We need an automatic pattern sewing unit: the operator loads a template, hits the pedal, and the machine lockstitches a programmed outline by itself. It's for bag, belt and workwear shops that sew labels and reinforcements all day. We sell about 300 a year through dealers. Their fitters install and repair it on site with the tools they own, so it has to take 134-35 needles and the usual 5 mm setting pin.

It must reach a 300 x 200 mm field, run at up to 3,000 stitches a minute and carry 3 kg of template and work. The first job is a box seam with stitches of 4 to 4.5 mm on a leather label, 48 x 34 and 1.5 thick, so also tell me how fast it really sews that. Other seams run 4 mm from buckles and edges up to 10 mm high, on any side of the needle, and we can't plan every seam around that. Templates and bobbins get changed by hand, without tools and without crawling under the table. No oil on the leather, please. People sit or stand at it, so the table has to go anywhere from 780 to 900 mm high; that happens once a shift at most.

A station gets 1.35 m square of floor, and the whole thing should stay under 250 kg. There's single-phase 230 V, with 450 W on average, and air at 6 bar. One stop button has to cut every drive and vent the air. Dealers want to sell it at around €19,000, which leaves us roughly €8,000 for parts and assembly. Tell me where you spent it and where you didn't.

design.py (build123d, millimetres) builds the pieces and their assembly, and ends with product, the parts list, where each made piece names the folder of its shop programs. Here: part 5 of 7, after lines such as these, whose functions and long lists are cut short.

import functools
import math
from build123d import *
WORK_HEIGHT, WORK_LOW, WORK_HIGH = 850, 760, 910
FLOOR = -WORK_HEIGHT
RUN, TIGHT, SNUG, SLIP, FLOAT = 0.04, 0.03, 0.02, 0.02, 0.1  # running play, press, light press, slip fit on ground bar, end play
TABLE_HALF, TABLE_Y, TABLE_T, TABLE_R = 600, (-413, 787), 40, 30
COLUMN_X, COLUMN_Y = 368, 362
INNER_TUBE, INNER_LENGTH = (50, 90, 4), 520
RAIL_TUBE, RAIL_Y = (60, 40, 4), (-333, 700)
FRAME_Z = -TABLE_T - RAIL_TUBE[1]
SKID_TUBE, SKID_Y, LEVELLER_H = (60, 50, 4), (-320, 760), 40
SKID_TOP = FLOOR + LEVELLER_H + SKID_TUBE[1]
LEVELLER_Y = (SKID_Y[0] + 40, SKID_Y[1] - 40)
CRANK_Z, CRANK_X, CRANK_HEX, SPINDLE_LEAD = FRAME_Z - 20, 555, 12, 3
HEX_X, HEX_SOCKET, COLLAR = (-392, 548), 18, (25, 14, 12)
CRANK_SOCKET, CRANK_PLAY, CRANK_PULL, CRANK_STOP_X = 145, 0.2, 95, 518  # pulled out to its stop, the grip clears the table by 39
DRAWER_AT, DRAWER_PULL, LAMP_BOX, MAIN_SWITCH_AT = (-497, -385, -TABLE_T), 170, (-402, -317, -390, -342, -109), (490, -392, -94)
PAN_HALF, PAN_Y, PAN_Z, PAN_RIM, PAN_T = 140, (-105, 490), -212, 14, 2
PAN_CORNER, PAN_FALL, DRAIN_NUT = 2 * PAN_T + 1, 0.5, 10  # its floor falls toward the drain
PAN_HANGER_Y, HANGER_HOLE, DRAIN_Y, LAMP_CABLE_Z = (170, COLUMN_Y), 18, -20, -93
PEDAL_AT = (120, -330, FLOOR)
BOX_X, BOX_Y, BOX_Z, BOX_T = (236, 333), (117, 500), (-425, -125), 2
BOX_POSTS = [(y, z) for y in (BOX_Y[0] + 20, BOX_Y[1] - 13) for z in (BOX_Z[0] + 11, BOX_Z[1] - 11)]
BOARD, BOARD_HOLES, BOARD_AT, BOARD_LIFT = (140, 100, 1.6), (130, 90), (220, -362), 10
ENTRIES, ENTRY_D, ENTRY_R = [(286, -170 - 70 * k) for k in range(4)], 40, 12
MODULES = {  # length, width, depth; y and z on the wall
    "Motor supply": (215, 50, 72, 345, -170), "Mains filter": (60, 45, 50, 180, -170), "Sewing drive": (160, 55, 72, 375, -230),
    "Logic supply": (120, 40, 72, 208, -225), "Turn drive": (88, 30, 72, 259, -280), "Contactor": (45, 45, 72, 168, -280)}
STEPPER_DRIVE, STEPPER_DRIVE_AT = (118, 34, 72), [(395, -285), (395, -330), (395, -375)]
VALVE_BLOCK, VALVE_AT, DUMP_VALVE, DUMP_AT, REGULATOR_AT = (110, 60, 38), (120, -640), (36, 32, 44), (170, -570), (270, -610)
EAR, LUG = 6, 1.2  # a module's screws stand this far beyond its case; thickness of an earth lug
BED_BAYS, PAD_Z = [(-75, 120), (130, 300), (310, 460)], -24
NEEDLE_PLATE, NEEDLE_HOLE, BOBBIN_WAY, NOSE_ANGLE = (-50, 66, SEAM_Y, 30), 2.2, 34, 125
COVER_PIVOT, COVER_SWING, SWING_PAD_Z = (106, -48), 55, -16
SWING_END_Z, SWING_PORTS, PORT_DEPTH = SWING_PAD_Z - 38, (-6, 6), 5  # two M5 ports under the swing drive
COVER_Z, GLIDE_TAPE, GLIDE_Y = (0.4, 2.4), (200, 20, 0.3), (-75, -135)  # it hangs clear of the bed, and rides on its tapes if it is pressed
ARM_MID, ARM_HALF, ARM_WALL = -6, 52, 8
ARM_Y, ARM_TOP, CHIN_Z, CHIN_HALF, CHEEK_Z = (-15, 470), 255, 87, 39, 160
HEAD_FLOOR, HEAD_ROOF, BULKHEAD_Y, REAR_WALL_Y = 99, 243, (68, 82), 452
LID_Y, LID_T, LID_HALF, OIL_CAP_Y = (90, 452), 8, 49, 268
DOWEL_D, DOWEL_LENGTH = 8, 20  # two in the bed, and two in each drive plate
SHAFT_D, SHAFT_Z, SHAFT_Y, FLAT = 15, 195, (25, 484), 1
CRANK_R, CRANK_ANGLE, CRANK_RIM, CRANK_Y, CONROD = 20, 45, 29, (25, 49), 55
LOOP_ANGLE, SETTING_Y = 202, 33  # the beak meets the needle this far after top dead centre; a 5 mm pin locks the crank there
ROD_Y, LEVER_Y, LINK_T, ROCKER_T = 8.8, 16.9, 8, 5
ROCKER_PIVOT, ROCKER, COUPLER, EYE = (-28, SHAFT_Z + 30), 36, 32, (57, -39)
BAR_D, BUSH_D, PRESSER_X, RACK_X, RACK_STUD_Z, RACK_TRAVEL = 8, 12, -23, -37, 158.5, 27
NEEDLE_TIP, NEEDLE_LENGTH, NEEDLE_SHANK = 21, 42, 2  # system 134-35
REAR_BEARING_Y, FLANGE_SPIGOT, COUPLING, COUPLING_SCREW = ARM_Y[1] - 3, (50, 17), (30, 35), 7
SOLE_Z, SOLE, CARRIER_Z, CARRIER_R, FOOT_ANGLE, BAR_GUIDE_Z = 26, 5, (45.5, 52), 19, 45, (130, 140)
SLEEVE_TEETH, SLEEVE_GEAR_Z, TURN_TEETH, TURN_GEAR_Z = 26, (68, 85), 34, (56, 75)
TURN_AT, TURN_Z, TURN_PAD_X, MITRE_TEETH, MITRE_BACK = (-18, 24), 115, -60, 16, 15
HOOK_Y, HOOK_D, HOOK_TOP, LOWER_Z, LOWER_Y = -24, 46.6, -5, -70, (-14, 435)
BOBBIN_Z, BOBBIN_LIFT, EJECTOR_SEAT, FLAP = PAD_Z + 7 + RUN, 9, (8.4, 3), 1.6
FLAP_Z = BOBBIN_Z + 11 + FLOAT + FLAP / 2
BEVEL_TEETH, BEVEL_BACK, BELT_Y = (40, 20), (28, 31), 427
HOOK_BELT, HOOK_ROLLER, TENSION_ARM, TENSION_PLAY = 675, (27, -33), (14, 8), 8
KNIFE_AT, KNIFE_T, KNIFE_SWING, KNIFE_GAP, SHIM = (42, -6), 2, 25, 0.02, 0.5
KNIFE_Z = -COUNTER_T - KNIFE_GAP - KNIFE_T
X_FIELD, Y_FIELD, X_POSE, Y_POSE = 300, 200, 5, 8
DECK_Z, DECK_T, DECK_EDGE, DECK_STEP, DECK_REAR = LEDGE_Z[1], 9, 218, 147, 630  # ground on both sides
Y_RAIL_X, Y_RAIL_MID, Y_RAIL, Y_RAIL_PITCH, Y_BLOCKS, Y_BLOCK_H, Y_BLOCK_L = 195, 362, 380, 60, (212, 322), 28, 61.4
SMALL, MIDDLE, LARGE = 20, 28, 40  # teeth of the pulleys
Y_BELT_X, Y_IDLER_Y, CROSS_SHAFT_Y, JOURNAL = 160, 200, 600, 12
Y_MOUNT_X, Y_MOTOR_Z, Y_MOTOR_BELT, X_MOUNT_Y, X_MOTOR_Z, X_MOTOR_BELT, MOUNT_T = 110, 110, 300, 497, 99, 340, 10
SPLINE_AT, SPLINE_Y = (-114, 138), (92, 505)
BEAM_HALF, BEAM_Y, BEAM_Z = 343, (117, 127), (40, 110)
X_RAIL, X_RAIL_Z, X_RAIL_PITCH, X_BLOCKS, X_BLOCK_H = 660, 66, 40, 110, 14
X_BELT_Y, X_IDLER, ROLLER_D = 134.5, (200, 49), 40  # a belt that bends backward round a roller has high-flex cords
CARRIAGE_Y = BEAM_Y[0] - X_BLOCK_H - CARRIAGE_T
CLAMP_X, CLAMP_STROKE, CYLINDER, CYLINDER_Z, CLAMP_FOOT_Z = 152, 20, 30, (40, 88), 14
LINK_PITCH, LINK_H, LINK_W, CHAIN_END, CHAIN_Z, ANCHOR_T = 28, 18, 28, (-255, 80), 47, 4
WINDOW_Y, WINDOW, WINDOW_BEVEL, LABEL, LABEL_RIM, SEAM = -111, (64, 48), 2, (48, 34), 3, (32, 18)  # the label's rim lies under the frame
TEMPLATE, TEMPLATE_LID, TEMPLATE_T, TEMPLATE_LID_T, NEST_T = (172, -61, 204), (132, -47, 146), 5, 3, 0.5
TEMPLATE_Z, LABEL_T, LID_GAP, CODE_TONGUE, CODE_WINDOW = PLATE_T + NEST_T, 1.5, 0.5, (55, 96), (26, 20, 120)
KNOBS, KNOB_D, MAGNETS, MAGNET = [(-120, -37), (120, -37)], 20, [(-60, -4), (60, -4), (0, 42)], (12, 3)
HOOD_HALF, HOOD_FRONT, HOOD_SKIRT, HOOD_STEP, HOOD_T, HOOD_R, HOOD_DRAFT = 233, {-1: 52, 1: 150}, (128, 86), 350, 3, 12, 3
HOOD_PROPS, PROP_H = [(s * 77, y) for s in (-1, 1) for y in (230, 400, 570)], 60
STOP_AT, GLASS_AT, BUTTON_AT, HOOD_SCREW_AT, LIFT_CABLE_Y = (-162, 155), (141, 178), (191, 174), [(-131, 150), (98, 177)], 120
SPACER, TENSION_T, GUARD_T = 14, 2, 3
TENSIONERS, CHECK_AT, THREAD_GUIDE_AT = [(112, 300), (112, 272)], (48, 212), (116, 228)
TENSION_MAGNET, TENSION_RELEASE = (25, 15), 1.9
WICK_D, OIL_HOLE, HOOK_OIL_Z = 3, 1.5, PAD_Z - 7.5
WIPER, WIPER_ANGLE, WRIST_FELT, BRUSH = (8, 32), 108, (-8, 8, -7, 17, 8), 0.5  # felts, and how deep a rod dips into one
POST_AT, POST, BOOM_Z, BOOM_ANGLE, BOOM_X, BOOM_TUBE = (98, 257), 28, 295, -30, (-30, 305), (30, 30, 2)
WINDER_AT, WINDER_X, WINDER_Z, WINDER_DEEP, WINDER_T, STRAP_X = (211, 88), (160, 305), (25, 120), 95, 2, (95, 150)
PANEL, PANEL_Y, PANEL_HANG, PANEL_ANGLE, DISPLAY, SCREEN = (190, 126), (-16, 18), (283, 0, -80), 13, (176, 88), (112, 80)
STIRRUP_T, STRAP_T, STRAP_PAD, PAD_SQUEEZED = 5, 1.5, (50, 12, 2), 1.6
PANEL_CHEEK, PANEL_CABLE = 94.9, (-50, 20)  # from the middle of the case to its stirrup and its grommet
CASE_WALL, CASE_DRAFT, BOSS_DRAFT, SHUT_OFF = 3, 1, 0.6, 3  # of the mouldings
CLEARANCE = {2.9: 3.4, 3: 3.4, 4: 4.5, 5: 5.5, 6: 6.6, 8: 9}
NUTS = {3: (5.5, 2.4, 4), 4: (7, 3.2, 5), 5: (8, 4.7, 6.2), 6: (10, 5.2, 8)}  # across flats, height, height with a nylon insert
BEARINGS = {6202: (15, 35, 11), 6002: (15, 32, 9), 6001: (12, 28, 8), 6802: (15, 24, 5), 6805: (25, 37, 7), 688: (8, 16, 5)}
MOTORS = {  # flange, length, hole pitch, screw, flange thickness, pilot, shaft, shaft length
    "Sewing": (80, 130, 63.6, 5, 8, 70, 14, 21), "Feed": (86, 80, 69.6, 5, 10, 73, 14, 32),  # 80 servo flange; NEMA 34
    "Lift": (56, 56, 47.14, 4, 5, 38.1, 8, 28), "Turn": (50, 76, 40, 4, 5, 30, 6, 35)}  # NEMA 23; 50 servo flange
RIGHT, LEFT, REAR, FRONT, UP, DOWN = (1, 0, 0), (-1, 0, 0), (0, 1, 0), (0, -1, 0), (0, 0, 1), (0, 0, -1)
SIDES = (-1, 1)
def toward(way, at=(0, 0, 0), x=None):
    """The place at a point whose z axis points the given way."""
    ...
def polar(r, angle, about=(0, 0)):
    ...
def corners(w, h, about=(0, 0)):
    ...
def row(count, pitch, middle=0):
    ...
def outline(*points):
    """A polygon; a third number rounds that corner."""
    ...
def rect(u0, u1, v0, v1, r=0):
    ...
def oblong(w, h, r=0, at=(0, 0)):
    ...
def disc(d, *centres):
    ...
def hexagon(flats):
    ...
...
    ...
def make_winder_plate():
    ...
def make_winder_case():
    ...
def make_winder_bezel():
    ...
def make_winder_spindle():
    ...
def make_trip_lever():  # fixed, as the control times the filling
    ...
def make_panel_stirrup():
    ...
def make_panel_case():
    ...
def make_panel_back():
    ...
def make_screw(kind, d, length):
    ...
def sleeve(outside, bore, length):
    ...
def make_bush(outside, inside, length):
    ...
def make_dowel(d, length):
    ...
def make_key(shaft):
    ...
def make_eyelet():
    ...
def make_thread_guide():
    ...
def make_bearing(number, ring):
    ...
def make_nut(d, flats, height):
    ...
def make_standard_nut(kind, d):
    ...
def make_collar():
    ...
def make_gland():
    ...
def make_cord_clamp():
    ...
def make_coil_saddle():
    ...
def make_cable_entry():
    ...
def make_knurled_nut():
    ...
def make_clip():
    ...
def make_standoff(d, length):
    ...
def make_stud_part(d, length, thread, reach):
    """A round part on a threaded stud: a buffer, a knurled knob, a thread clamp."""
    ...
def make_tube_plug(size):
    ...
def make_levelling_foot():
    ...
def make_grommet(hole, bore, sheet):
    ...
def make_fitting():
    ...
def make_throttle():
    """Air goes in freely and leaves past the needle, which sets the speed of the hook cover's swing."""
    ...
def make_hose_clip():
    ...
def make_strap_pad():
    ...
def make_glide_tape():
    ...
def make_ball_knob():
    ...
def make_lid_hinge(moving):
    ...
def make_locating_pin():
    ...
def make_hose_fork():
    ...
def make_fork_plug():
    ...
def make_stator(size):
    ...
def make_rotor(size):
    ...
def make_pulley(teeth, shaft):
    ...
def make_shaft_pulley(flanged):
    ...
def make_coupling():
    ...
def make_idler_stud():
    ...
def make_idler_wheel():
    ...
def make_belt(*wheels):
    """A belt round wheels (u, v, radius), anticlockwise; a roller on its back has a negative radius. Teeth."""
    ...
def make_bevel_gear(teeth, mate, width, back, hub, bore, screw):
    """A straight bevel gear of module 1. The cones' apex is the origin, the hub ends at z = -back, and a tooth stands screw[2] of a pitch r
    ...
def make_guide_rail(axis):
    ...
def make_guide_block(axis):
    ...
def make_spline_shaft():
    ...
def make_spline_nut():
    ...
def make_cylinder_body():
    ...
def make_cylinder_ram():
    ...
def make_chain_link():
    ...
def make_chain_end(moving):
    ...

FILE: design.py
def make_needle():
    with BuildPart() as needle:
        turned((0, 0), (0.2, 0), (1.2, 3), (1.2, 28), (NEEDLE_SHANK, 30), (NEEDLE_SHANK, NEEDLE_LENGTH), (0, NEEDLE_LENGTH))
        cut(slot((0, 2.7), (0, 3.7), 0.4), "Y", -1, 1)
    return needle.part


def make_hook():
    floor, lead = PAD_Z + 4, BEVEL_TEETH[0] / BEVEL_TEETH[1] * (LOOP_ANGLE - CRANK_ANGLE)  # it turns clockwise, and this far until its beak meets the needle
    throat = outline(*[(u, HOOK_TOP - v) for u, v in ((12, 0), (12, 9), (-14, 9), (-14, 5), (0, 2.5), (0, 2), (-14, 0))])
    with BuildPart() as hook:
        turned((0, LOWER_Z + 14), (8, LOWER_Z + 14), (8, PAD_Z), (10.5, PAD_Z), (10.5, PAD_Z + 1), (HOOK_D, PAD_Z + 1, 2), (HOOK_D, HOOK_TOP), (38 + RUN, HOOK_TOP), (38 + RUN, floor), (13, floor), (13, floor - 0.6), (0, floor - 0.6))
        extrude(Rot(0, 0, lead) * laid(throat, "Y", 10), amount=HOOK_D, dir=(*polar(1, 90 + lead), 0), mode=Mode.SUBTRACT)
        cut(rect(-4, 4, -5, -3.5), "Z", LOWER_Z + 14, LOWER_Z + BEVEL_BACK[1] - 1)
        drill(OIL_HOLE, (0, 0, HOOK_OIL_Z), RIGHT, 4)  # from the felt ring, oil rises in the shaft and is flung out to the race
        drill(2, (0, 0, HOOK_OIL_Z - 1), UP, floor - HOOK_OIL_Z)
        drill(1, (0, 0, floor - 1.8), RIGHT, 18)
        drill(OIL_HOLE, (18, 0, floor), DOWN, 2.4)
    return hook.part


def make_bobbin_case():
    floor, rim, (seat_d, deep) = PAD_Z + 4 + RUN, HOOK_TOP + 1, EJECTOR_SEAT
    with BuildPart() as case:
        turned((0, floor - 0.5), (12, floor - 0.5), (12, floor), (38, floor), (38, rim), (33, rim), (33, BOBBIN_Z), (seat_d, BOBBIN_Z), (seat_d, BOBBIN_Z - deep), (5.9, BOBBIN_Z - deep), (5.9, rim), (0, rim))
        pad(slot(polar(18.3, NOSE_ANGLE), polar(19.3, NOSE_ANGLE), 2.4), "Z", HOOK_TOP + 0.3, 1.5)
        cut(rect(-(FLAP + RUN) / 2, 3, -(FLAP + RUN) / 2, (FLAP + RUN) / 2), "Z", FLAP_Z - (FLAP + RUN) / 2, rim)
        cut(disc(FLAP / 2 + RUN, (0, FLAP_Z)), "Y", -3, 3)
    return case.part


def make_bobbin_latch():
    """Laid over, it keeps the bobbin down; set upright, it lets the ejector spring lift it."""
    with BuildPart() as latch:
        pad(slot((0, 0), (6, 0), FLAP), "Y", -FLAP / 2, FLAP / 2)
        pad(disc(FLAP / 2), "Y", -2.8, 2.8)
    return latch.part


def make_solenoid(moving):
    face, flange = PAD_Z - 10, KNIFE_Z - SHIM
    with BuildPart() as part:
        if moving:
            turned((0, face - 44 + FLOAT), (8, face - 44 + FLOAT), (8, flange - 7), (16, flange - 7), (16, flange), (0, flange))
            pad(disc(20), "Z", face - 38, face - 12)
            tap(KNIFE_SCREWS, Pos(*KNIFE_AT, 0))
        else:
            turned((0, face - 48), (40, face - 48, 1), (40, face), (8 + RUN, face), (8 + RUN, face - 44), (0, face - 44))
            cut(disc(20.6), "Z", face - 38 - KNIFE_GAP, face - 12 + KNIFE_GAP)
            tap(SOLENOID_SCREWS, Pos(*KNIFE_AT, 0))
    return part.part


def make_tension_magnet(moving):
    """Switched on, it draws its stud in and the spring presses the discs; switched off, it lets the thread run free."""
    d, length = TENSION_MAGNET
    back = -TENSION_T - length
    with BuildPart() as part:
        if moving:
            pad(hexagon(12), "Z", back + 3, back + 9)  # keeps the stud from turning with its nut
            ground_bar(4, back + 5, 28)
        else:
            turned((0, back), (d, back, 1), (d, -TENSION_T), (8, -TENSION_T), (8, 4.5), (4 + RUN, 4.5), (4 + RUN, back + 3), (0, back + 3))
            cut(hexagon(12 + RUN), "Z", back + 3, back + 9 + TENSION_RELEASE)
    return part.part


def make_swing_drive(moving):
    with BuildPart() as part:
        if moving:
            turned((0, SWING_PAD_Z - 30 + FLOAT), (10, SWING_PAD_Z - 30 + FLOAT), (10, -10), (18, -10), (18, COVER_Z[0]), (0, COVER_Z[0]))
            tap(HOOK_COVER_SCREWS, Pos(*COVER_PIVOT, 0))
        else:
            pad(oblong(31, 31, 4), "Z", SWING_END_Z, SWING_PAD_Z)
            cut(disc(5, *[(x, 0) for x in SWING_PORTS]), "Z", SWING_END_Z, SWING_END_Z + PORT_DEPTH)
            cut(disc(10 + RUN), "Z", SWING_PAD_Z - 30, SWING_PAD_Z)
            tap(SWING_SCREWS, Pos(*COVER_PIVOT, 0))
    return part.part


def make_winder_motor(moving):
    with BuildPart() as part:
        if moving:
            pad(disc(4), "Z", -50, 11.5)
            pad(disc(20), "Z", -40, -12)
            cut(rect(-2, 2, 1.5, 3), "Z", 5, 12)
        else:
            turned((0, -59), (36, -59, 2), (36, -WINDER_T), (13, -WINDER_T), (13, 2), (4 + RUN, 2), (4 + RUN, -50 - FLOAT), (0, -50 - FLOAT))
            cut(disc(20.6), "Z", -40 - FLOAT, FLOAT - 12)
            tap(WINDER_MOTOR_SCREWS, SPOOL_AT)
    return part.part


RAM_TOP = -250


def make_lift_spindle(part):
    """A bevel gearbox with its lead screw, the ram that holds the nut, and the input sleeve."""
    rise, fall, input_z, foot = WORK_HIGH - WORK_HEIGHT, WORK_HEIGHT - WORK_LOW, CRANK_Z - FRAME_Z, SKID_TOP - FRAME_Z
    with BuildPart() as unit:
        if part == "gearhead":
            pad(rect(INNER_TUBE[2] - INNER_TUBE[0] / 2, 20, -25, 25), "Z", -40, 0)
            turned((0, -40), (22, -40), (22, RAM_TOP + fall), (16, RAM_TOP + fall), (16, RAM_TOP - 30 - rise), (21, RAM_TOP - 30 - rise), (21, RAM_TOP - 35 - rise), (0, RAM_TOP - 35 - rise))
            cut(disc(HEX_SOCKET + RUN, (0, input_z)), "X", -30, 30)
            tap(GEARHEAD_SCREWS, COLUMN_AT[0])
        elif part == "ram":
            turned((0, foot), (26, foot), (26, RAM_TOP), (16 + RUN, RAM_TOP), (16 + RUN, RAM_TOP - 30), (22, RAM_TOP - 30), (22, foot + 25), (0, foot + 25))
            tap(RAM_SCREWS, COLUMN_AT[0])
        else:
            pad(disc(HEX_SOCKET, (0, input_z)), "X", -20.5, 20)
            cut(Pos(0, input_z) * hexagon(CRANK_HEX + RUN), "X", -30, 30)
    return unit.part


def make_height_crank(grip):
    way = Vector(0, -1, 0.13).normalized()
    with BuildPart() as crank:
        if grip:
            peg(22, way * 205, way, 85)
            drill(10, way * 205, way, 60)
        else:
            pad(disc(HEX_SOCKET), "X", -CRANK_SOCKET, 8)
            peg(10, (0, 0, 0), way, 265)
            cut(hexagon(CRANK_HEX + CRANK_PLAY), "X", -CRANK_SOCKET, HEX_X[1] - CRANK_X)
            cut(slot(*[(CRANK_STOP_X - CRANK_X - pull, 0) for pull in (0, CRANK_PULL)], 4 + FLOAT), "Z", -HEX_SOCKET, HEX_SOCKET)
    return crank.part


# ---------------------------------------------------------------- bought fittings and electrics

def make_module(length, width, depth):
    """A cased unit with two mounting ears and a terminal strip."""
    with BuildPart() as module:
        pad(oblong(length, width, 2), "Z", 0, depth - 8)
        pad(oblong(0.7 * length, 10), "Z", depth - 8, depth)
        pad(oblong(length + 4 * EAR, 20, 3), "Z", 0, 2)
        cut(disc(CLEARANCE[4], *[(s * (length / 2 + EAR), 0) for s in SIDES]), "Z", 0, 2)
    return module.part


def make_air_regulator():
    with BuildPart() as unit:
        add(make_module(42, 42, 52))
        pad(disc(30, (0, 24)), "Y", 0, 62)
        pad(disc(36, (0, 24)), "Y", -95, 0)
        pad(disc(40), "Z", 44, 62)
    return unit.part


def make_socket_strip():
    with BuildPart() as strip:
        pad(oblong(22, 104, 2), "Z", 0, 1.5)
        pad(oblong(15, 83, 1), "Z", -14, 0)
        for v, w, h in ((26, 11, 24), (2, 12, 14), (-16, 9, 9), (-32, 6, 13)):  # serial, network, two USB
            cut(oblong(w, h, 1, (0, v)), "Z", -8, 1.5)
        clear(SOCKET_SCREWS, SOCKETS_AT)
    return strip.part


DRAWER_RIM = 297  # its raised rear rim meets a pin, which goes in from the side after the drawer
DRAWER_STOP = (DRAWER_RIM - DRAWER_PULL - 1.55, -5.6)


def make_drawer(frame):
    with BuildPart() as part:
        if frame:
            pad(rect(-76, 76, -16, 0), "Y", 8, 310)
            cut(rect(-71.3, 71.3, -12, -8.6), "Y", 8, 305)
            cut(rect(-65, 65, -16, -4), "Y", 8, 305)
            cut(disc(3, DRAWER_STOP), "X", -77, -64)
            clear(DRAWER_SCREWS, Pos(DRAWER_AT))
        else:
            pad(rect(-71, 71, 0, 305, 6), "Z", -12, -9)
            pad(rect(-63, 63, 8, 297, 10), "Z", -12, -80, taper=3)
            pad(rect(-71, 71, -56, -9, 3), "Y", -3, 0.5)
            cut(rect(-61, 61, 10, 295, 8), "Z", -9, -78, taper=3)
            pad(rect(-63, 63, DRAWER_RIM, 305), "Z", -9, -4.6)
    return part.part


def make_rocker_switch():
    with BuildPart() as switch:
        pad(oblong(22, 30), "Z", -22, 0)
        pad(oblong(25, 33, 1), "Z", 0, 2)
        pad(outline((-12, 2), (12, 2), (12, 7), (-12, 3)), "X", -9, 9)
        pad(outline((-15.5, -2.05), (15.5, -2.05), (15, -8), (-15, -8)), "X", -4, 4)
    return switch.part


def make_main_switch(knob):
    with BuildPart() as part:
        if knob:
            pad(disc(38, (0, 6)), "Y", -8, 0)
            pad(slot((-14, -6), (12, 16), 11), "Y", -24, -8)
            pad(disc(8, (0, 6)), "Y", 0, 12)
        else:
            pad(oblong(72, 88, 6), "Y", 0, 59)
            chamfer(part.edges().group_by(Axis.Y)[0], 2)
            cut(oblong(80, 96) - oblong(70.6, 86.6, 5), "Y", 30, 31)
            cut(disc(8, (0, 6)), "Y", 0, 12)
            tap(SWITCH_SCREWS, Pos(MAIN_SWITCH_AT))
            for at in SWITCH_GLAND_AT:
                drill(16, at.position - MAIN_SWITCH_AT, FRONT, 10)
    return part.part


def make_pedal():
    with BuildPart() as pedal:
        pad(outline((0, 0), (220, 0), (220, 62, 6), (0, 20, 6)), "X", -130, 130)
        for x in row(9, 26):
            cut(outline((10, 20), (210, 58), (210, 70), (10, 70)), "X", x - 4, x + 4)
    return pedal.part


def make_oil_bottle():
    with BuildPart() as bottle:
        turned((8, DRAIN_NUT), (12, DRAIN_NUT), (12, 0), (55, 0, 3), (55, -94, 4), (0, -94), (0, -92), (52, -92, 3), (52, -2, 2), (8, -2))
    return bottle.part


def make_panel_part(neck, behind, *front):
    """A round part that clips into a hood's wall; front is its profile from the wall outward."""
    grip = -HOOD_T - 0.4
    with BuildPart() as part:
        turned((0, -behind), (neck - 1, -behind), (neck - 1, grip - 5), (neck + 1.4, grip), (neck, grip), (neck, 0), *front)
    return part.part


def make_nozzle():
    with BuildPart() as nozzle:
        turned((0, 13.5), (4, 13.5), (4, -3.5), (8, -3.5), (8, -20), (12, -20), (12, -34, 2), (0, -34))
        peg(10, (0, 0, -27), RIGHT, 20)
        drill(2, (0, 0, -28), UP, 40.5)
        drill(2.5, (0, 0, -27), RIGHT, 20)
        extrude(Plane((0, 0, 11.5), z_dir=(NEEDLE_TIP - NOZZLE_Z, NOZZLE_AT[1], -NOZZLE_AT[0] - 11.5)) * disc(1.2), amount=5, mode=Mode.SUBTRACT)  # aims at the needle's tip
    return nozzle.part


def make_thread_monitor():
    with BuildPart() as monitor:
        pad(oblong(18, 46, 2), "Z", 0, 12)
        cut(oblong(3, 22), "Z", 5, 12)
        clear(MONITOR_SCREWS, MONITOR_AT)
    return monitor.part


SCREEN_AT = (2, 0)


def make_display(glass):
    front = PANEL_Y[0]
    with BuildPart() as part:
        if not glass:
            pad(oblong(*DISPLAY, 2), "Y", front + 0.5, front + CASE_WALL)
            pad(oblong(9, 50, 2, (-76, 15)), "Y", front - 0.5, front + 1)  # flap over its card slot
            pad(oblong(DISPLAY[0] - 12, DISPLAY[1] - 10), "Y", front + CASE_WALL, front + 18)
        pad(oblong(*SCREEN, 0, SCREEN_AT), "Y", front + 0.3, front + 2, Mode.ADD if glass else Mode.SUBTRACT)
    return part.part


STITCHES = sorted({*[(x, s * SEAM[1] / 2) for x in row(9, SEAM[0] / 8) for s in SIDES], *[(s * SEAM[0] / 2, y) for y in row(5, SEAM[1] / 4) for s in SIDES]})


def make_label():
    with BuildPart() as label:
        pad(oblong(*LABEL), "Z", 0, LABEL_T)
        cut(disc(1.5, *STITCHES), "Z", 0, LABEL_T)
    return label.part


# ---------------------------------------------------------------- assembly

def copies(shape, *places):
    return [DATUM * place * shape for place in places]

def screws(piece):
    return [DATUM * place * (make_screw(s.kind, s.d, s.length) if s.length else make_standard_nut(s.kind, s.d)) for s in Screws.patterns if s.piece == piece for place in s.places]


if __name__ == "__main__":
    small, middle, large = (pulley_r(teeth) for teeth in (SMALL, MIDDLE, LARGE))
    bearing_at = {
        6202: [in_head(SHAFT, BULKHEAD_Y[0]), toward(FRONT, (0, REAR_BEARING_Y, SHAFT_Z))],
        6002: [in_head((0, LOWER_Z), HOOK_Y + BEVEL_BACK[0]), toward(FRONT, (0, PEDESTAL_Y[1], LOWER_Z))],
        688: [toward(DOWN, (0, HOOK_Y, PAD_Z)), Pos(0, HOOK_Y, LOWER_Z + BEVEL_BACK[1])],
        6001: [in_head(SPLINE_AT, SPLINE_Y[0]), in_head(SPLINE_AT, X_MOUNT_Y), toward(RIGHT, (BOSS - Y_BELT_X, CROSS_SHAFT_Y, Y_BELT_Z)), toward(LEFT, (Y_MOUNT_X + MOUNT_T, CROSS_SHAFT_Y, Y_BELT_Z))],
        6802: [toward(DOWN, (0, 0, CARRIER_Z[1]))], 6805: [toward(FRONT, (SPLINE_AT[0], BEAM_Y[1], SPLINE_AT[1]))]}
    idler_at = [*[toward((s, 0, 0), (s * Y_BELT_X, Y_IDLER_Y, Y_BELT_Z)) for s in SIDES], *[in_head((s * X_IDLER[0], X_IDLER[1]), X_BELT_Y) for s in SIDES]]
    roller_at = [*[in_head(p, X_BELT_Y) for p in ROLLERS], in_head(HOOK_ROLLER, PEDESTAL_Y[1] + TENSION_ARM[1] + BOSS)]
    link_at = [Pos(*p, CHAIN_Z) * Rot(0, 0, a) for p, a in zip(CHAIN_PINS, CHAIN_WAYS)]
    port_at = [at * toward((s, 0, 0), (s * CYLINDER / 2, -4, z)) for s, at in zip(SIDES, CYLINDER_AT) for z in (58, 70)]
    across_y, across_x = (lambda y: Location(Plane.XZ.offset(-y))), (lambda x: Location(Plane.YZ.offset(x)))
    hand_seat, check_at = HAND_ARM_Z - SPRINGS["hand"][2], on_tension_plate(*CHECK_AT) * Rot(0, 0, -120)

    assembly = Compound(children=[
        *copies(make_skid(), *SKID_AT),  # Skid
        *copies(make_outer_column(), *OUTER_COLUMN_AT),  # Outer column
        DATUM * make_crossbeam(),  # Crossbeam-1
        *copies(make_tube_plug(SKID_TUBE), *[at * toward((0, s, 0), (0, y, 0), RIGHT) for s, y in zip(SIDES, SKID_Y) for at in SKID_AT]),  # Skid plug
        *copies(make_levelling_foot(), *[Pos(s * COLUMN_X, y, FLOOR) for s in SIDES for y in LEVELLER_Y]),  # Levelling foot
        *copies(make_nut(10, 17, 8), *[Pos(s * COLUMN_X, y, FLOOR + LEVELLER_H - 8) for s in SIDES for y in LEVELLER_Y]),  # Weld nut
        DATUM * on_crossbeam(*REGULATOR_AT) * make_air_regulator(),  # Air regulator-1
        DATUM * on_crossbeam(*VALVE_AT) * make_module(*VALVE_BLOCK),  # Valve block-1
        DATUM * on_crossbeam(*DUMP_AT) * make_module(*DUMP_VALVE),  # Dump valve-1
        DATUM * Pos(PEDAL_AT) * make_pedal(),  # Pedal-1
        *copies(make_inner_column(), *COLUMN_AT),  # Inner column
        *copies(make_side_rail(), *RAIL_AT),  # Side rail
        *copies(make_cross_rail(), *CROSS_AT),  # Cross rail
        *copies(make_tube_plug(RAIL_TUBE), *[at * toward((0, s, 0), (0, y, 0), RIGHT) for s, y in zip(SIDES, RAIL_Y) for at in RAIL_AT]),  # Rail plug
        *copies(make_lift_spindle("gearhead"), *COLUMN_AT),  # Spindle gearhead
        *copies(make_lift_spindle("ram"), *COLUMN_AT),  # Spindle ram
        *copies(make_lift_spindle("input"), *COLUMN_AT),  # Spindle input
        DATUM * Pos(0, COLUMN_Y, CRANK_Z) * make_hexagon_shaft(),  # Hexagon shaft-1
        *copies(make_collar(), *COLLAR_AT),  # Shaft collar
        DATUM * Pos(CRANK_STOP_X, COLUMN_Y, CRANK_Z - HEX_SOCKET / 2) * make_dowel(4 + TIGHT, HEX_SOCKET),  # Crank stop-1
        DATUM * Pos(CRANK_X, COLUMN_Y, CRANK_Z) * make_height_crank(False),  # Height crank-1
        DATUM * Pos(CRANK_X, COLUMN_Y, CRANK_Z) * make_height_crank(True),  # Height crank grip-1
        DATUM * make_table_top(),  # Table top-1
        DATUM * Pos(DRAWER_AT) * make_drawer(True),  # Drawer guide-1
        DATUM * Pos(DRAWER_AT) * make_drawer(False),  # Drawer-1
        DATUM * Pos(DRAWER_AT) * toward(RIGHT, (-76, *DRAWER_STOP)) * make_dowel(3 + TIGHT, 20),  # Drawer stop-1
        DATUM * make_lamp_box(),  # Lamp box-1
        DATUM * make_lamp_box_lid(),  # Lamp box lid-1
        DATUM * toward(FRONT, (LAMP_MID[0], LAMP_BOX[2] - 2, LAMP_MID[1] - 5), RIGHT) * make_rocker_switch(),  # Rocker switch-1
        DATUM * Pos(MAIN_SWITCH_AT) * make_switch_bracket(),  # Switch bracket-1
        DATUM * Pos(MAIN_SWITCH_AT) * make_main_switch(False),  # Main switch-1
        DATUM * Pos(MAIN_SWITCH_AT) * make_main_switch(True),  # Main switch knob-1
        DATUM * PAN_AT * make_oil_pan(),  # Oil pan-1
        *copies(make_pan_corner(), *[PAN_AT * Pos(*p, PAN_Z) for p in corners(2 * PAN_HALF - PAN_CORNER, PAN_Y[1] - PAN_Y[0] - PAN_CORNER, (0, sum(PAN_Y) / 2))]),  # Pan corner
        *copies(make_pan_hanger(), *PAN_HANGER_AT),  # Pan hanger
        DATUM * make_drive_guard(),  # Drive guard-1
        DATUM * PAN_HANGER_AT[2] * toward(RIGHT, (3, 0, TABLE_T + CRANK_Z)) * make_grommet(HANGER_HOLE, 15, 3),  # Hanger grommet-1
        DATUM * make_latch_bracket(),  # Latch bracket-1
        DATUM * make_latch_tongue(),  # Latch tongue-1
        DATUM * PAN_AT * Pos(0, DRAIN_Y, PAN_Z - DRAIN_NUT) * make_oil_bottle(),  # Oil bottle-1
        DATUM * PAN_AT * Pos(0, DRAIN_Y, PAN_Z - DRAIN_NUT) * make_nut(12, 19, DRAIN_NUT),  # Drain nut-1

        DATUM * make_control_chassis(),  # Control chassis-1
        DATUM * make_control_lid(),  # Control lid-1
        DATUM * make_heat_sink(),  # Heat sink-1
        *copies(make_box_hanger(), *BOX_HANGER_AT),  # Box hanger
        DATUM * on_wall(*BOARD_AT, BOARD_LIFT) * make_control_board(),  # Control board-1
        *copies(make_standoff(3, BOARD_LIFT), *[on_wall(*p) for p in corners(*BOARD_HOLES, BOARD_AT)]),  # Board standoff
        *copies(make_standoff(3, BOX_X[1] - BOX_WALL), *[on_wall(*p) for p in BOX_POSTS]),  # Lid standoff
        DATUM * on_wall(*MODULES["Motor supply"][3:]) * make_module(*MODULES["Motor supply"][:3]),  # Motor supply-1
        DATUM * on_wall(*MODULES["Mains filter"][3:]) * make_module(*MODULES["Mains filter"][:3]),  # Mains filter-1
        DATUM * on_wall(*MODULES["Sewing drive"][3:]) * make_module(*MODULES["Sewing drive"][:3]),  # Sewing drive-1
        DATUM * on_wall(*MODULES["Logic supply"][3:]) * make_module(*MODULES["Logic supply"][:3]),  # Logic supply-1
        DATUM * on_wall(*MODULES["Turn drive"][3:]) * make_module(*MODULES["Turn drive"][:3]),  # Turn drive-1
        DATUM * on_wall(*MODULES["Contactor"][3:]) * make_module(*MODULES["Contactor"][:3]),  # Contactor-1
        *copies(make_module(*STEPPER_DRIVE), *[on_wall(*p) for p in STEPPER_DRIVE_AT]),  # Stepper drive
        DATUM * SOCKETS_AT * make_socket_strip(),  # Socket strip-1
        *copies(make_cable_entry(), *[in_head(p, BOX_Y[1]) for p in ENTRIES]),  # Entry grommet
        *copies(make_gland(), *[at for at, _ in GLAND_AT], *SWITCH_GLAND_AT),  # Cable gland
        *copies(make_cord_clamp(), *CORD_CLAMP_AT),  # Cord clamp
        DATUM * COIL_SADDLE_AT * make_coil_saddle(),  # Coil saddle-1
        *copies(make_nut(16, 22, -5), *[at * Pos(0, 0, -wall) for at, wall in GLAND_AT]),  # Gland nut
        DATUM * LID_STUD_AT * sleeve(4, 0, 12),  # Earth stud-1

        DATUM * make_bed(),  # Bed-1
        *copies(sleeve(28, 5.5, -SHIM), *[at * Pos(0, 0, -BED_SCREWS.grip) for at in BED_SCREWS.places]),  # Bed shim
        *copies(make_dowel(DOWEL_D, DOWEL_LENGTH), *[Pos(*p, -DOWEL_LENGTH / 2) for p in DOWELS], *[Pos(*p, DECK_TOP - DOWEL_LENGTH) for p in DECK_DOWELS]),  # Dowel
        DATUM * make_slide_plate(),  # Slide plate-1
        DATUM * make_hook_cover(),  # Hook cover-1
        *copies(make_glide_tape(), *[Pos(-20, y, COVER_Z[0]) for y in GLIDE_Y]),  # Glide tape
        DATUM * Pos(*COVER_PIVOT, 0) * make_swing_drive(False),  # Swing drive-1
        DATUM * Pos(*COVER_PIVOT, 0) * make_swing_drive(True),  # Swing drive shaft-1
        *copies(make_throttle(), *THROTTLE_AT),  # Throttle
        DATUM * make_needle_plate(),  # Needle plate-1
        DATUM * make_counter_knife(),  # Counter knife-1
        DATUM * Pos(*KNIFE_AT, KNIFE_Z) * make_pulling_knife(),  # Pulling knife-1
        *copies(sleeve(6, 3.1, SHIM), *[at * Pos(0, 0, -KNIFE_SCREWS.grip) for at in KNIFE_SCREWS.places]),  # Knife shim
        DATUM * Pos(*KNIFE_AT, 0) * make_solenoid(False),  # Trimmer solenoid-1
        DATUM * Pos(*KNIFE_AT, 0) * make_solenoid(True),  # Trimmer armature-1
        DATUM * make_hook_housing(),  # Hook housing-1
        DATUM * make_shaft_pedestal(),  # Shaft pedestal-1
        DATUM * toward(REAR, (0, LOWER_Y[0], LOWER_Z), DOWN) * make_lower_shaft(),  # Lower shaft-1

        DATUM * BEVEL_AT[0] * make_bevel_gear(*BEVEL_TEETH, 6, BEVEL_BACK[0], 28, SHAFT_D, (6, 5, 0)),  # Bevel wheel-1
        DATUM * BEVEL_AT[1] * make_bevel_gear(*BEVEL_TEETH[::-1], 6, BEVEL_BACK[1], 16, 8, (4, 5, 0.5)),  # Bevel pinion-1
        DATUM * Pos(0, HOOK_Y, 0) * make_hook(),  # Hook-1
        DATUM * Pos(0, HOOK_Y, 0) * make_bobbin_case(),  # Bobbin case-1
        DATUM * Pos(0, HOOK_Y, FLAP_Z) * make_bobbin_latch(),  # Bobbin latch-1
        DATUM * Pos(0, HOOK_Y, BOBBIN_Z - EJECTOR_SEAT[1]) * make_ejector_spring(),  # Ejector spring-1
        DATUM * Pos(0, HOOK_Y, HOOK_OIL_Z - 2) * sleeve(14 + 2 * TIGHT, 8, 4),  # Felt ring-1
        *copies(make_bobbin(), Pos(0, HOOK_Y, BOBBIN_Z), SPOOL_AT * Pos(0, 0, 14)),  # Bobbin
        DATUM * SHAFT_PULLEY_AT[0] * make_shaft_pulley(False),  # Shaft pulley-1
        DATUM * SHAFT_PULLEY_AT[1] * make_shaft_pulley(True),  # Lower pulley-1
        DATUM * make_tension_arm(),  # Tension arm-1
        DATUM * across_y(BELT_Y) * make_belt((*SHAFT, middle), (0, LOWER_Z, middle), (*HOOK_ROLLER, -ROLLER_D / 2)),  # Hook belt-1
        *copies(make_bearing(6202, "inner"), *bearing_at[6202]),  # Inner ring 6202
        *copies(make_bearing(6202, "outer"), *bearing_at[6202]),  # Outer ring 6202
        *copies(make_bearing(6002, "inner"), *bearing_at[6002]),  # Inner ring 6002
        *copies(make_bearing(6002, "outer"), *bearing_at[6002]),  # Outer ring 6002
        *copies(make_bearing(6001, "inner"), *bearing_at[6001]),  # Inner ring 6001
        *copies(make_bearing(6001, "outer"), *bearing_at[6001]),  # Outer ring 6001
        *copies(make_bearing(6802, "inner"), *bearing_at[6802]),  # Inner ring 6802
        *copies(make_bearing(6802, "outer"), *bearing_at[6802]),  # Outer ring 6802
        *copies(make_bearing(6805, "inner"), *bearing_at[6805]),  # Inner ring 6805
        *copies(make_bearing(6805, "outer"), *bearing_at[6805]),  # Outer ring 6805
        *copies(make_bearing(688, "inner"), *bearing_at[688]),  # Inner ring 688
        *copies(make_bearing(688, "outer"), *bearing_at[688]),  # Outer ring 688

        DATUM * make_arm(),  # Arm-1
        DATUM * make_face_cover(),  # Face cover-1
        DATUM * make_arm_cover(),  # Arm cover-1
        DATUM * make_head_lid(),  # Head lid-1
        *copies(make_cover_cap(), *[Pos(ARM_MID, y, ARM_TOP + LID_T) for y in (OIL_CAP_Y - 60, OIL_CAP_Y)]),  # Cover cap
        DATUM * make_motor_cover(),  # Motor cover-1
        DATUM * make_motor_flange(),  # Motor flange-1
        DATUM * MOTOR_AT["Sewing"] * make_stator("Sewing"),  # Sewing motor-1
        DATUM * MOTOR_AT["Sewing"] * make_rotor("Sewing"),  # Sewing rotor-1
        DATUM * COUPLING_AT * make_coupling(),  # Coupling-1
        DATUM * in_head(SHAFT, REAR_BEARING_Y) * sleeve(21, SHAFT_D + FLOAT, 1),  # Shaft shim-1
        DATUM * in_head(SHAFT, SHAFT_Y[0]) * make_arm_shaft(),  # Arm shaft-1
        DATUM * FACE_GEAR_AT * make_face_gear(),  # Face gear-1
        DATUM * HAND_AT * Rot(0, 0, 90) * make_hand_pinion(),  # Hand pinion-1
        DATUM * HAND_AT * make_hand_bush(),  # Hand bush-1
        DATUM * HAND_AT * Pos(0, 0, hand_seat) * make_hand_spring(),  # Hand spring-1
        DATUM * HAND_AT * make_hand_crank(),  # Hand crank-1
        DATUM * HAND_KNOB_AT * make_hand_knob(),  # Hand knob-1
        DATUM * CRANK_AT * make_needle_crank(),  # Needle crank-1
        DATUM * in_head(CRANK_PIN, ROD_Y - FLOAT) * make_crank_pin(),  # Crank pin-1
        *copies(sleeve(12.01, 8 + SLIP, LINK_T), in_head(CRANK_PIN, ROD_Y), in_head(CRANK_PIN, LEVER_Y)),  # Needle bearing
        DATUM * in_head(CRANK_PIN, ROD_Y, WRIST) * make_connecting_rod(),  # Connecting rod-1
        DATUM * CLAMP_AT[0] * make_cross_head(),  # Cross head-1
        DATUM * make_needle_bar(),  # Needle bar-1
        DATUM * make_needle_holder(),  # Needle holder-1
        *copies(make_wrist_felt(), *[Pos(0, 0, HEAD_FLOOR + k * WRIST_FELT[4]) for k in range(2)]),  # Wrist felt
        DATUM * toward(FRONT, (WIPER_AT[0], BULKHEAD_Y[1], WIPER_AT[1])) * sleeve(WIPER[0] + 2 * TIGHT, 0, WIPER[1]),  # Felt wiper-1
        DATUM * Pos(0, 0, NEEDLE_TIP) * make_needle(),  # Needle-1
        *copies(make_bush(BUSH_D, BAR_D + RUN, 12), *[Pos(x, 0, HEAD_ROOF) for x in (0, PRESSER_X, RACK_X)], Pos(0, 0, CHIN_Z)),  # Bar bush
        *copies(make_bush(BUSH_D, BAR_D + RUN, 40), *[Pos(x, 0, HEAD_FLOOR - 40) for x in (PRESSER_X, RACK_X)]),  # Long bush
        DATUM * in_head(CRANK_PIN, LEVER_Y, ROCKER_END) * make_take_up_lever(),  # Take up lever-1
        DATUM * in_head(ROCKER_PIVOT, LEVER_Y - FLOAT - ROCKER_T, ROCKER_END) * make_rocker(),  # Rocker-1
        DATUM * in_head(ROCKER_END, LEVER_Y - 2 * FLOAT - ROCKER_T) * make_rocker_pin(),  # Rocker pin-1
        DATUM * toward(FRONT, (ROCKER_PIVOT[0], BULKHEAD_Y[0], ROCKER_PIVOT[1])) * make_rocker_stud(),  # Rocker stud-1
        *copies(make_clip(), in_head(ROCKER_PIVOT, LEVER_Y - ROCKER_T - 2 * FLOAT - 0.7), *[in_head(p, HOP_LEVER_Y + HOP_LEVER_T + FLOAT) for p in (PRESSER_STUD, RACK_STUD)]),  # Clip
        DATUM * ECCENTRIC_AT * make_eccentric(),  # Eccentric-1
        DATUM * in_head(HOP_CENTRE, HOP_Y, HOP_END) * make_hop_rod(),  # Hop rod-1
        DATUM * in_head(HOP_END, HOP_LEVER_Y) * make_hop_pin(),  # Hop pin-1
        DATUM * in_head(RACK_STUD, HOP_LEVER_Y, HOP_END) * make_hop_lever(),  # Hop lever-1
        *copies(make_bar_clamp(), *CLAMP_AT[1:]),  # Bar clamp

        DATUM * Pos(PRESSER_X, 0, 0) * make_presser_bar(),  # Presser bar-1
        DATUM * make_bar_guide(),  # Bar guide-1
        DATUM * Pos(PRESSER_X, 0, SPRING_SEAT) * make_presser_spring(),  # Presser spring-1
        DATUM * Pos(RACK_X, 0, 0) * make_rack_bar(),  # Rack bar-1
        DATUM * LIFT_PINION_AT * Rot(0, 0, 90) * make_lift_pinion(),  # Lift pinion-1
        DATUM * make_lift_mount(),  # Lift mount-1
        DATUM * MOTOR_AT["Lift"] * make_stator("Lift"),  # Lift motor-1
        DATUM * MOTOR_AT["Lift"] * make_rotor("Lift"),  # Lift rotor-1
        DATUM * make_lift_cap(),  # Lift cap-1
        DATUM * EYELET_AT * make_eyelet(),  # Eyelet-1
        DATUM * make_foot_carrier(),  # Foot carrier-1
        DATUM * make_carrier_ring(),  # Carrier ring-1
        DATUM * SLEEVE_AT * make_foot_sleeve(),  # Foot sleeve-1
        DATUM * FOOT_AT * make_sewing_foot(),  # Sewing foot-1
        DATUM * TURN_GEAR_AT * make_turn_gear(),  # Turn gear-1
        DATUM * toward(UP, (*TURN_AT, TURN_GEAR_Z[0]), FRONT) * make_turn_shaft(),  # Turn shaft-1
        DATUM * Pos(*TURN_AT, CHIN_Z - 2) * make_bush(10, 6 + RUN, 15 - FLOAT),  # Turn bush-1
        *copies(make_bevel_gear(MITRE_TEETH, MITRE_TEETH, 3.5, MITRE_BACK, 13, 6, (3, 3.5, 0.25)), *MITRE_AT),  # Mitre gear
        DATUM * MOTOR_AT["Turn"] * make_stator("Turn"),  # Turn motor-1
        DATUM * MOTOR_AT["Turn"] * make_rotor("Turn"),  # Turn rotor-1
        *copies(sleeve(8, 0, 22), *SENSOR_AT),  # Reference sensor
        *copies(make_nut(8, 13, 4), *[at * Pos(0, 0, along) * Rot(0, 0, 30) for at, along in zip(SENSOR_AT, SENSOR_NUTS)]),  # Lock nut

        DATUM * make_thread_bracket(),  # Thread bracket-1
        DATUM * make_take_up_guard(),  # Take up guard-1
        DATUM * THREAD_CLAMP_AT * make_stud_part(24, 12, 5, 10),  # Thread clamp-1
        DATUM * make_air_manifold(),  # Air manifold-1
        *copies(make_fitting(), *[toward(FRONT, (x, MANIFOLD_Y[0], MANIFOLD_Z)) for x in MANIFOLD_PORTS], *port_at),  # Push-in fitting
        DATUM * Pos(*NOZZLE_AT, 0) * make_nozzle_post(),  # Nozzle post-1
        DATUM * toward(RIGHT, (*NOZZLE_AT, NOZZLE_Z)) * make_nozzle(),  # Cooling nozzle-1
        DATUM * make_tension_plate(),  # Tension plate-1
        DATUM * make_finger_guard(),  # Finger guard-1
        DATUM * make_eye_shield(),  # Eye shield-1
        *copies(sleeve(8, 4.3, SPACER), *[p * Pos(0, 0, -s.grip) for s in (TENSION_SCREWS, GUARD_SCREWS, TRIP_SCREWS) for p in s.places]),  # Spacer
        DATUM * TENSIONER_AT[2] * make_tension_base(),  # Tension base-1
        *copies(make_tension_seat(), *TENSIONER_AT[:2]),  # Tension seat
        *copies(make_tension_magnet(False), *TENSIONER_AT[:2]),  # Tension magnet
        *copies(make_tension_magnet(True), *TENSIONER_AT[:2]),  # Tension stud
        *copies(make_thread_guide(), *GUIDE_POST_AT),  # Thread guide
        *copies(make_tension_disc(), *[at * toward(way, (0, 0, 7)) for way in (DOWN, UP) for at in TENSIONER_AT]),  # Tension disc
        *copies(make_tension_spring(), *[at * Pos(0, 0, 9) for at in TENSIONER_AT]),  # Tension spring
        *copies(make_knurled_nut(), *[at * Pos(0, 0, 18) for at in TENSIONER_AT]),  # Tension nut
        DATUM * check_at * make_check_barrel(),  # Check barrel-1
        DATUM * check_at * Pos(0, 0, 5) * make_check_spring(),  # Check spring-1
        DATUM * REGULATOR_SLIDE_AT * make_thread_regulator(),  # Thread regulator-1
        DATUM * MONITOR_AT * make_thread_monitor(),  # Thread monitor-1
        DATUM * Pos(*GUIDE_ROD_AT, ARM_TOP + LID_T) * make_guide_rod(),  # Guide rod-1

        DATUM * make_left_deck(),  # Left deck-1
        DATUM * make_right_deck(),  # Right deck-1
        *copies(make_dowel(5, 12), *[Pos(*p, DECK_Z - 3.5) for p in RAIL_PINS]),  # Rail pin
        *copies(make_guide_rail("Y"), *[toward(DOWN, (s * Y_RAIL_X, Y_RAIL_MID, DECK_Z), REAR) for s in SIDES]),  # Y rail
        *copies(make_guide_block("Y"), *[toward(DOWN, (s * Y_RAIL_X, y, DECK_Z), REAR) for s in SIDES for y in Y_BLOCKS]),  # Y block
        *copies(sleeve(Y_BUFFER[0], STOP_BORE, -Y_BUFFER[1]), *Y_STOP_SCREWS.places),  # Y stop
        *copies(sleeve(STOP_SPACER[0], STOP_BORE, STOP_SPACER[1]), *[at * Pos(0, 0, -Y_STOP) for at in Y_STOP_SCREWS.places]),  # Stop spacer
        *copies(sleeve(STOP_D, STOP_BORE, -X_STOP), *X_STOP_SCREWS.places),  # X stop
        DATUM * make_x_motor_mount(),  # X motor mount-1
        DATUM * make_y_motor_mount(),  # Y motor mount-1
        *copies(make_stator("Feed"), MOTOR_AT["X"], MOTOR_AT["Y"]),  # Feed motor
        *copies(make_rotor("Feed"), MOTOR_AT["X"], MOTOR_AT["Y"]),  # Feed rotor
        *copies(make_pulley(SMALL, MOTORS["Feed"][6]), *MOTOR_PULLEY_AT),  # Motor pulley
        *copies(make_pulley(LARGE, JOURNAL), *LARGE_PULLEY_AT),  # Large pulley
        *copies(make_pulley(SMALL, JOURNAL), *Y_PULLEY_AT),  # Y pulley
        DATUM * NUT_PULLEY_AT * make_pulley(MIDDLE, BEARINGS[6805][0]),  # Nut pulley-1
        *copies(make_key(MOTORS["Feed"][6]), *keyed(MOTORS["Feed"][6], *MOTOR_PULLEY_AT)),  # Motor key
        *copies(make_key(JOURNAL), *keyed(JOURNAL, *LARGE_PULLEY_AT, *Y_PULLEY_AT), *keyed(BEARINGS[6805][0], NUT_PULLEY_AT)),  # Shaft key
        DATUM * across_y(X_STAGE_Y) * make_belt((*X_MOTOR_AT, small), (*SPLINE_AT, large)),  # X motor belt-1
        DATUM * across_x(Y_STAGE_X) * make_belt((*Y_MOTOR_AT, small), (CROSS_SHAFT_Y, Y_BELT_Z, large)),  # Y motor belt-1
        *copies(make_belt((Y_IDLER_Y, Y_BELT_Z, small), (CROSS_SHAFT_Y, Y_BELT_Z, small)), *[across_x(s * Y_BELT_X) for s in SIDES]),  # Y belt
        DATUM * across_y(X_BELT_Y) * make_belt((-X_IDLER[0], X_IDLER[1], small), (*X_IDLER, small), (*ROLLERS[1], -ROLLER_D / 2), (*SPLINE_AT, middle), (*ROLLERS[0], -ROLLER_D / 2)),  # X belt-1
        *copies(make_idler_stud(), *idler_at),  # Idler stud
        *copies(make_idler_wheel(), *idler_at),  # Idler wheel
        *copies(make_idler_stud(), *roller_at),  # Roller stud
        *copies(sleeve(ROLLER_D, 10 + RUN, 13), *[at * Pos(0, 0, -6.5) for at in roller_at]),  # Roller
        *copies(make_idler_hanger(), *IDLER_HANGER_AT),  # Idler hanger
        DATUM * SHAFT_HANGER_AT * make_shaft_hanger(),  # Shaft hanger-1
        DATUM * SPLINE_HANGER_AT * make_spline_hanger(),  # Spline hanger-1
        DATUM * toward(RIGHT, (-Y_BELT_X - HUB, CROSS_SHAFT_Y, Y_BELT_Z), DOWN) * make_cross_shaft(),  # Cross shaft-1
        DATUM * toward(REAR, (SPLINE_AT[0], SPLINE_Y[0], SPLINE_AT[1]), DOWN) * make_spline_shaft(),  # Spline shaft-1
        DATUM * NUT_PULLEY_AT * make_spline_nut(),  # Spline nut-1
        *copies(make_saddle(), *SADDLE_AT),  # Saddle
        *copies(make_y_belt_clamp(), *BELT_CLAMP_AT[:2]),  # Y belt clamp
        *copies(make_lattice_arm(), *LATTICE_AT),  # Lattice arm
        DATUM * make_beam(),  # Beam-1
        DATUM * make_nut_bracket(),  # Nut bracket-1
        DATUM * toward(FRONT, (0, BEAM_Y[0], X_RAIL_Z), RIGHT) * make_guide_rail("X"),  # X rail-1
        *copies(make_guide_block("X"), *[toward(FRONT, (X_POSE + s * X_BLOCKS, BEAM_Y[0], X_RAIL_Z), RIGHT) for s in SIDES]),  # X block
        DATUM * CARRIAGE_AT * make_carriage(),  # Carriage-1
        *copies(make_hose_clip(), *[CARRIAGE_AT * toward(FRONT, (x, CARRIAGE_Y, z)) for x, z in HOSE_CLIPS]),  # Hose clip
        DATUM * CARRIAGE_AT * make_belt_driver(),  # Belt driver-1
        DATUM * BELT_CLAMP_AT[2] * make_x_belt_clamp(),  # X belt clamp-1
        DATUM * make_chain_anchor(),  # Chain anchor-1
        DATUM * Pos(*CHAIN_PINS[0], CHAIN_Z) * make_chain_end(False),  # Chain fixed end-1
        *copies(make_chain_link(), *link_at),  # Chain link
        DATUM * Pos(*CHAIN_PINS[-1], CHAIN_Z) * make_chain_end(True),  # Chain moving end-1
        *copies(make_cylinder_body(), *CYLINDER_AT),  # Clamp cylinder
        *copies(make_cylinder_ram(), *CYLINDER_AT),  # Clamp ram
        *copies(make_clamp_foot(), *CYLINDER_AT),  # Clamp foot
        *copies(make_clamp_jaw(), *CYLINDER_AT),  # Clamp jaw
        *copies(make_locating_pin(), *[at * Pos(0, 0, CLAMP_FOOT_Z) for at in CYLINDER_AT]),  # Locating pin
        *copies(make_hose_fork(), *FORK_AT),  # Hose fork
        *copies(make_fork_plug(), *[at * toward(LEFT, (-FORK_SEAT, 0, 5)) for at in FORK_AT[2:]]),  # Fork plug
        DATUM * TEMPLATE_AT * make_template(),  # Template-1
        DATUM * TEMPLATE_AT * make_template_lid(),  # Template lid-1
        DATUM * TEMPLATE_AT * make_label_nest(),  # Label nest-1
        DATUM * TEMPLATE_AT * make_label_frame(),  # Label frame-1
        DATUM * TEMPLATE_AT * make_template_floor(),  # Template floor-1
        DATUM * TEMPLATE_AT * make_label(),  # Label-1
        DATUM * TEMPLATE_AT * Pos(0, 0, TEMPLATE_T) * make_code_plate(),  # Code plate-1
        *copies(make_lid_hinge(False), *HINGE_AT),  # Lid hinge
        *copies(make_lid_hinge(True), *HINGE_AT),  # Lid hinge leaf
        *copies(sleeve(MAGNET[0], 0, MAGNET[1]), *[TEMPLATE_AT * Pos(*p, LID_Z[0] - NEST_T) for p in MAGNETS]),  # Magnet
        *copies(make_ball_knob(), *[TEMPLATE_AT * Pos(*p, TEMPLATE_T + NUTS[4][1]) for p in KNOBS]),  # Ball knob

        DATUM * make_left_hood(),  # Left hood-1
        DATUM * make_right_hood(),  # Right hood-1
        *copies(make_standoff(4, PROP_H), *[Pos(*p, DECK_TOP) for p in HOOD_PROPS]),  # Hood standoff
        *copies(make_stud_part(10, 8, 4, 6), *[Pos(*p, DECK_TOP + PROP_H) for p in HOOD_PROPS]),  # Hood buffer
        DATUM * on_hood(*STOP_AT) * make_panel_part(22, 40, (30, 0), (30, 8, 1), (0, 8)),  # Stop switch-1
        DATUM * on_hood(*STOP_AT) * Pos(0, 0, 12) * make_stud_part(28, 10, 16, 4),  # Stop button-1
        DATUM * on_hood(*GLASS_AT) * make_panel_part(36, 12, (45, 0), (45, 3, 1), (34, 3), (34, 1), (22, 4), (0, 5)),  # Sight glass-1
        DATUM * on_hood(*BUTTON_AT) * make_panel_part(19, 14, (24, 0), (24, 3, 1), (16, 3), (16, 2), (14, 2), (14, 4), (0, 4)),  # Threading button-1
        DATUM * TANK_AT * Rot(0, 0, 90) * make_module(*TANK),  # Oil tank-1
        DATUM * Pos(*POST_AT, 0) * make_post(),  # Post-1
        DATUM * BOOM_TUBE_AT * make_boom(),  # Boom-1
        *copies(make_tube_plug(BOOM_TUBE), *[BOOM_TUBE_AT * toward((s, 0, 0), (x, 0, 0)) for s, x in zip(SIDES, BOOM_X)]),  # Boom plug
        DATUM * BOOM_AT * make_winder_strap(),  # Winder strap-1
        DATUM * BOOM_TUBE_AT * make_strap_pad(),  # Strap pad-1
        DATUM * BOOM_AT * make_winder_plate(),  # Winder plate-1
        DATUM * BOOM_AT * make_winder_case(),  # Winder case-1
        DATUM * SPOOL_AT * make_winder_motor(False),  # Winder motor-1
        DATUM * SPOOL_AT * make_winder_motor(True),  # Winder rotor-1
        DATUM * SPOOL_AT * make_winder_bezel(),  # Winder bezel-1
        DATUM * SPOOL_AT * make_winder_spindle(),  # Winder spindle-1
        DATUM * SPOOL_AT * Pos(0, 0, 22) * Torus(2.6, 0.6),  # Grip ring-1
        DATUM * TRIP_AT * Pos(0, 0, SPACER) * make_trip_lever(),  # Trip lever-1
        DATUM * PANEL_AT * make_panel_stirrup(),  # Panel stirrup-1
        DATUM * PANEL_AT * make_panel_case(),  # Panel case-1
        DATUM * PANEL_AT * make_panel_back(),  # Panel back-1
        DATUM * PANEL_AT * make_display(False),  # Display-1
        DATUM * PANEL_AT * make_display(True),  # Touch glass-1
        *copies(sleeve(6, 5, -8), *[PANEL_AT * toward((s, 0, 0), (s * PANEL_CHEEK, 0, 0)) for s in SIDES]),  # Panel insert
        DATUM * PANEL_AT * in_head(PANEL_CABLE, PANEL_Y[1] + 1.5) * make_grommet(11, 7, 1.5),  # Panel grommet-1

        DATUM * BOOM_SCREWS.places[0] * Pos(0, 0, -BOOM_TUBE[2]) * sleeve(14, 8.4, 2 * BOOM_TUBE[2] - BOOM_TUBE[1]),  # Boom sleeve-1
        *copies(sleeve(9, 5.3, 2 * BOOM_TUBE[2] - BOOM_TUBE[1]), *[at * Pos(0, 0, -BOOM_TUBE[2]) for at in STIRRUP_SCREWS.places]),  # Stirrup sleeve
        *copies(sleeve(9, 4.3, -LUG), *[earth.places[0] for earth in (BOX_EARTH, RAIL_EARTH, DECK_EARTH, LID_EARTH)]),  # Earth lug
        *copies(make_stud_part(32, 10, 5, 12), *[PANEL_AT * toward((s, 0, 0), (s * (PANEL_CHEEK + STIRRUP_T), 0, 0)) for s in SIDES]),  # Panel knob

        *screws("Button screw 4x12"),  # Button screw 4x12
        *screws("Button screw 4x20"),  # Button screw 4x20
        *screws("Button screw 4x25"),  # Button screw 4x25
        *screws("Button screw 4x40"),  # Button screw 4x40
        *screws("Button screw 5x12"),  # Button screw 5x12
        *screws("Button screw 5x16"),  # Button screw 5x16
        *screws("Button screw 5x35"),  # Button screw 5x35
        *screws("Button screw 8x50"),  # Button screw 8x50
        *screws("Cap screw 3x8"),  # Cap screw 3x8
        *screws("Cap screw 3x10"),  # Cap screw 3x10
        *screws("Cap screw 3x16"),  # Cap screw 3x16
        *screws("Cap screw 3x20"),  # Cap screw 3x20
        *screws("Cap screw 4x12"),  # Cap screw 4x12
        *screws("Cap screw 4x16"),  # Cap screw 4x16
        *screws("Cap screw 4x22"),  # Cap screw 4x22
        *screws("Cap screw 4x30"),  # Cap screw 4x30
        *screws("Cap screw 5x20"),  # Cap screw 5x20
        *screws("Cap screw 5x55"),  # Cap screw 5x55
        *screws("Cap screw 6x10"),  # Cap screw 6x10
        *screws("Cap screw 6x20"),  # Cap screw 6x20
        *screws("Cap screw 6x25"),  # Cap screw 6x25
        *screws("Cap screw 6x45"),  # Cap screw 6x45
        *screws("Cap screw 8x16"),  # Cap screw 8x16
        *screws("Cap screw 8x25"),  # Cap screw 8x25
        *screws("Clinch nut 3"),  # Clinch nut 3
        *screws("Clinch nut 4"),  # Clinch nut 4
        *screws("Countersunk screw 3x6"),  # Countersunk screw 3x6
        *screws("Countersunk screw 3x8"),  # Countersunk screw 3x8
        *screws("Countersunk screw 3x10"),  # Countersunk screw 3x10
        *screws("Countersunk screw 4x8"),  # Countersunk screw 4x8
        *screws("Countersunk screw 4x10"),  # Countersunk screw 4x10
        *screws("Countersunk screw 4x12"),  # Countersunk screw 4x12
        *screws("Countersunk screw 4x16"),  # Countersunk screw 4x16
        *screws("Countersunk screw 4x20"),  # Countersunk screw 4x20
        *screws("Countersunk screw 5x12"),  # Countersunk screw 5x12
        *screws("Countersunk screw 5x16"),  # Countersunk screw 5x16
        *screws("Nut 3"),  # Nut 3
        *screws("Nut 4"),  # Nut 4
        *screws("Nut 5"),  # Nut 5
        *screws("Nylon-insert nut 3"),  # Nylon-insert nut 3
        *screws("Nylon-insert nut 4"),  # Nylon-insert nut 4
        *screws("Nylon-insert nut 5"),  # Nylon-insert nut 5
        *screws("Pan screw 3x6"),  # Pan screw 3x6
        *screws("Pan screw 3x20"),  # Pan screw 3x20
        *screws("Pan screw 4x6"),  # Pan screw 4x6
        *screws("Pan screw 4x8"),  # Pan screw 4x8
        *screws("Pan screw 4x10"),  # Pan screw 4x10
        *screws("Pan screw 4x12"),  # Pan screw 4x12
        *screws("Pan screw 4x25"),  # Pan screw 4x25
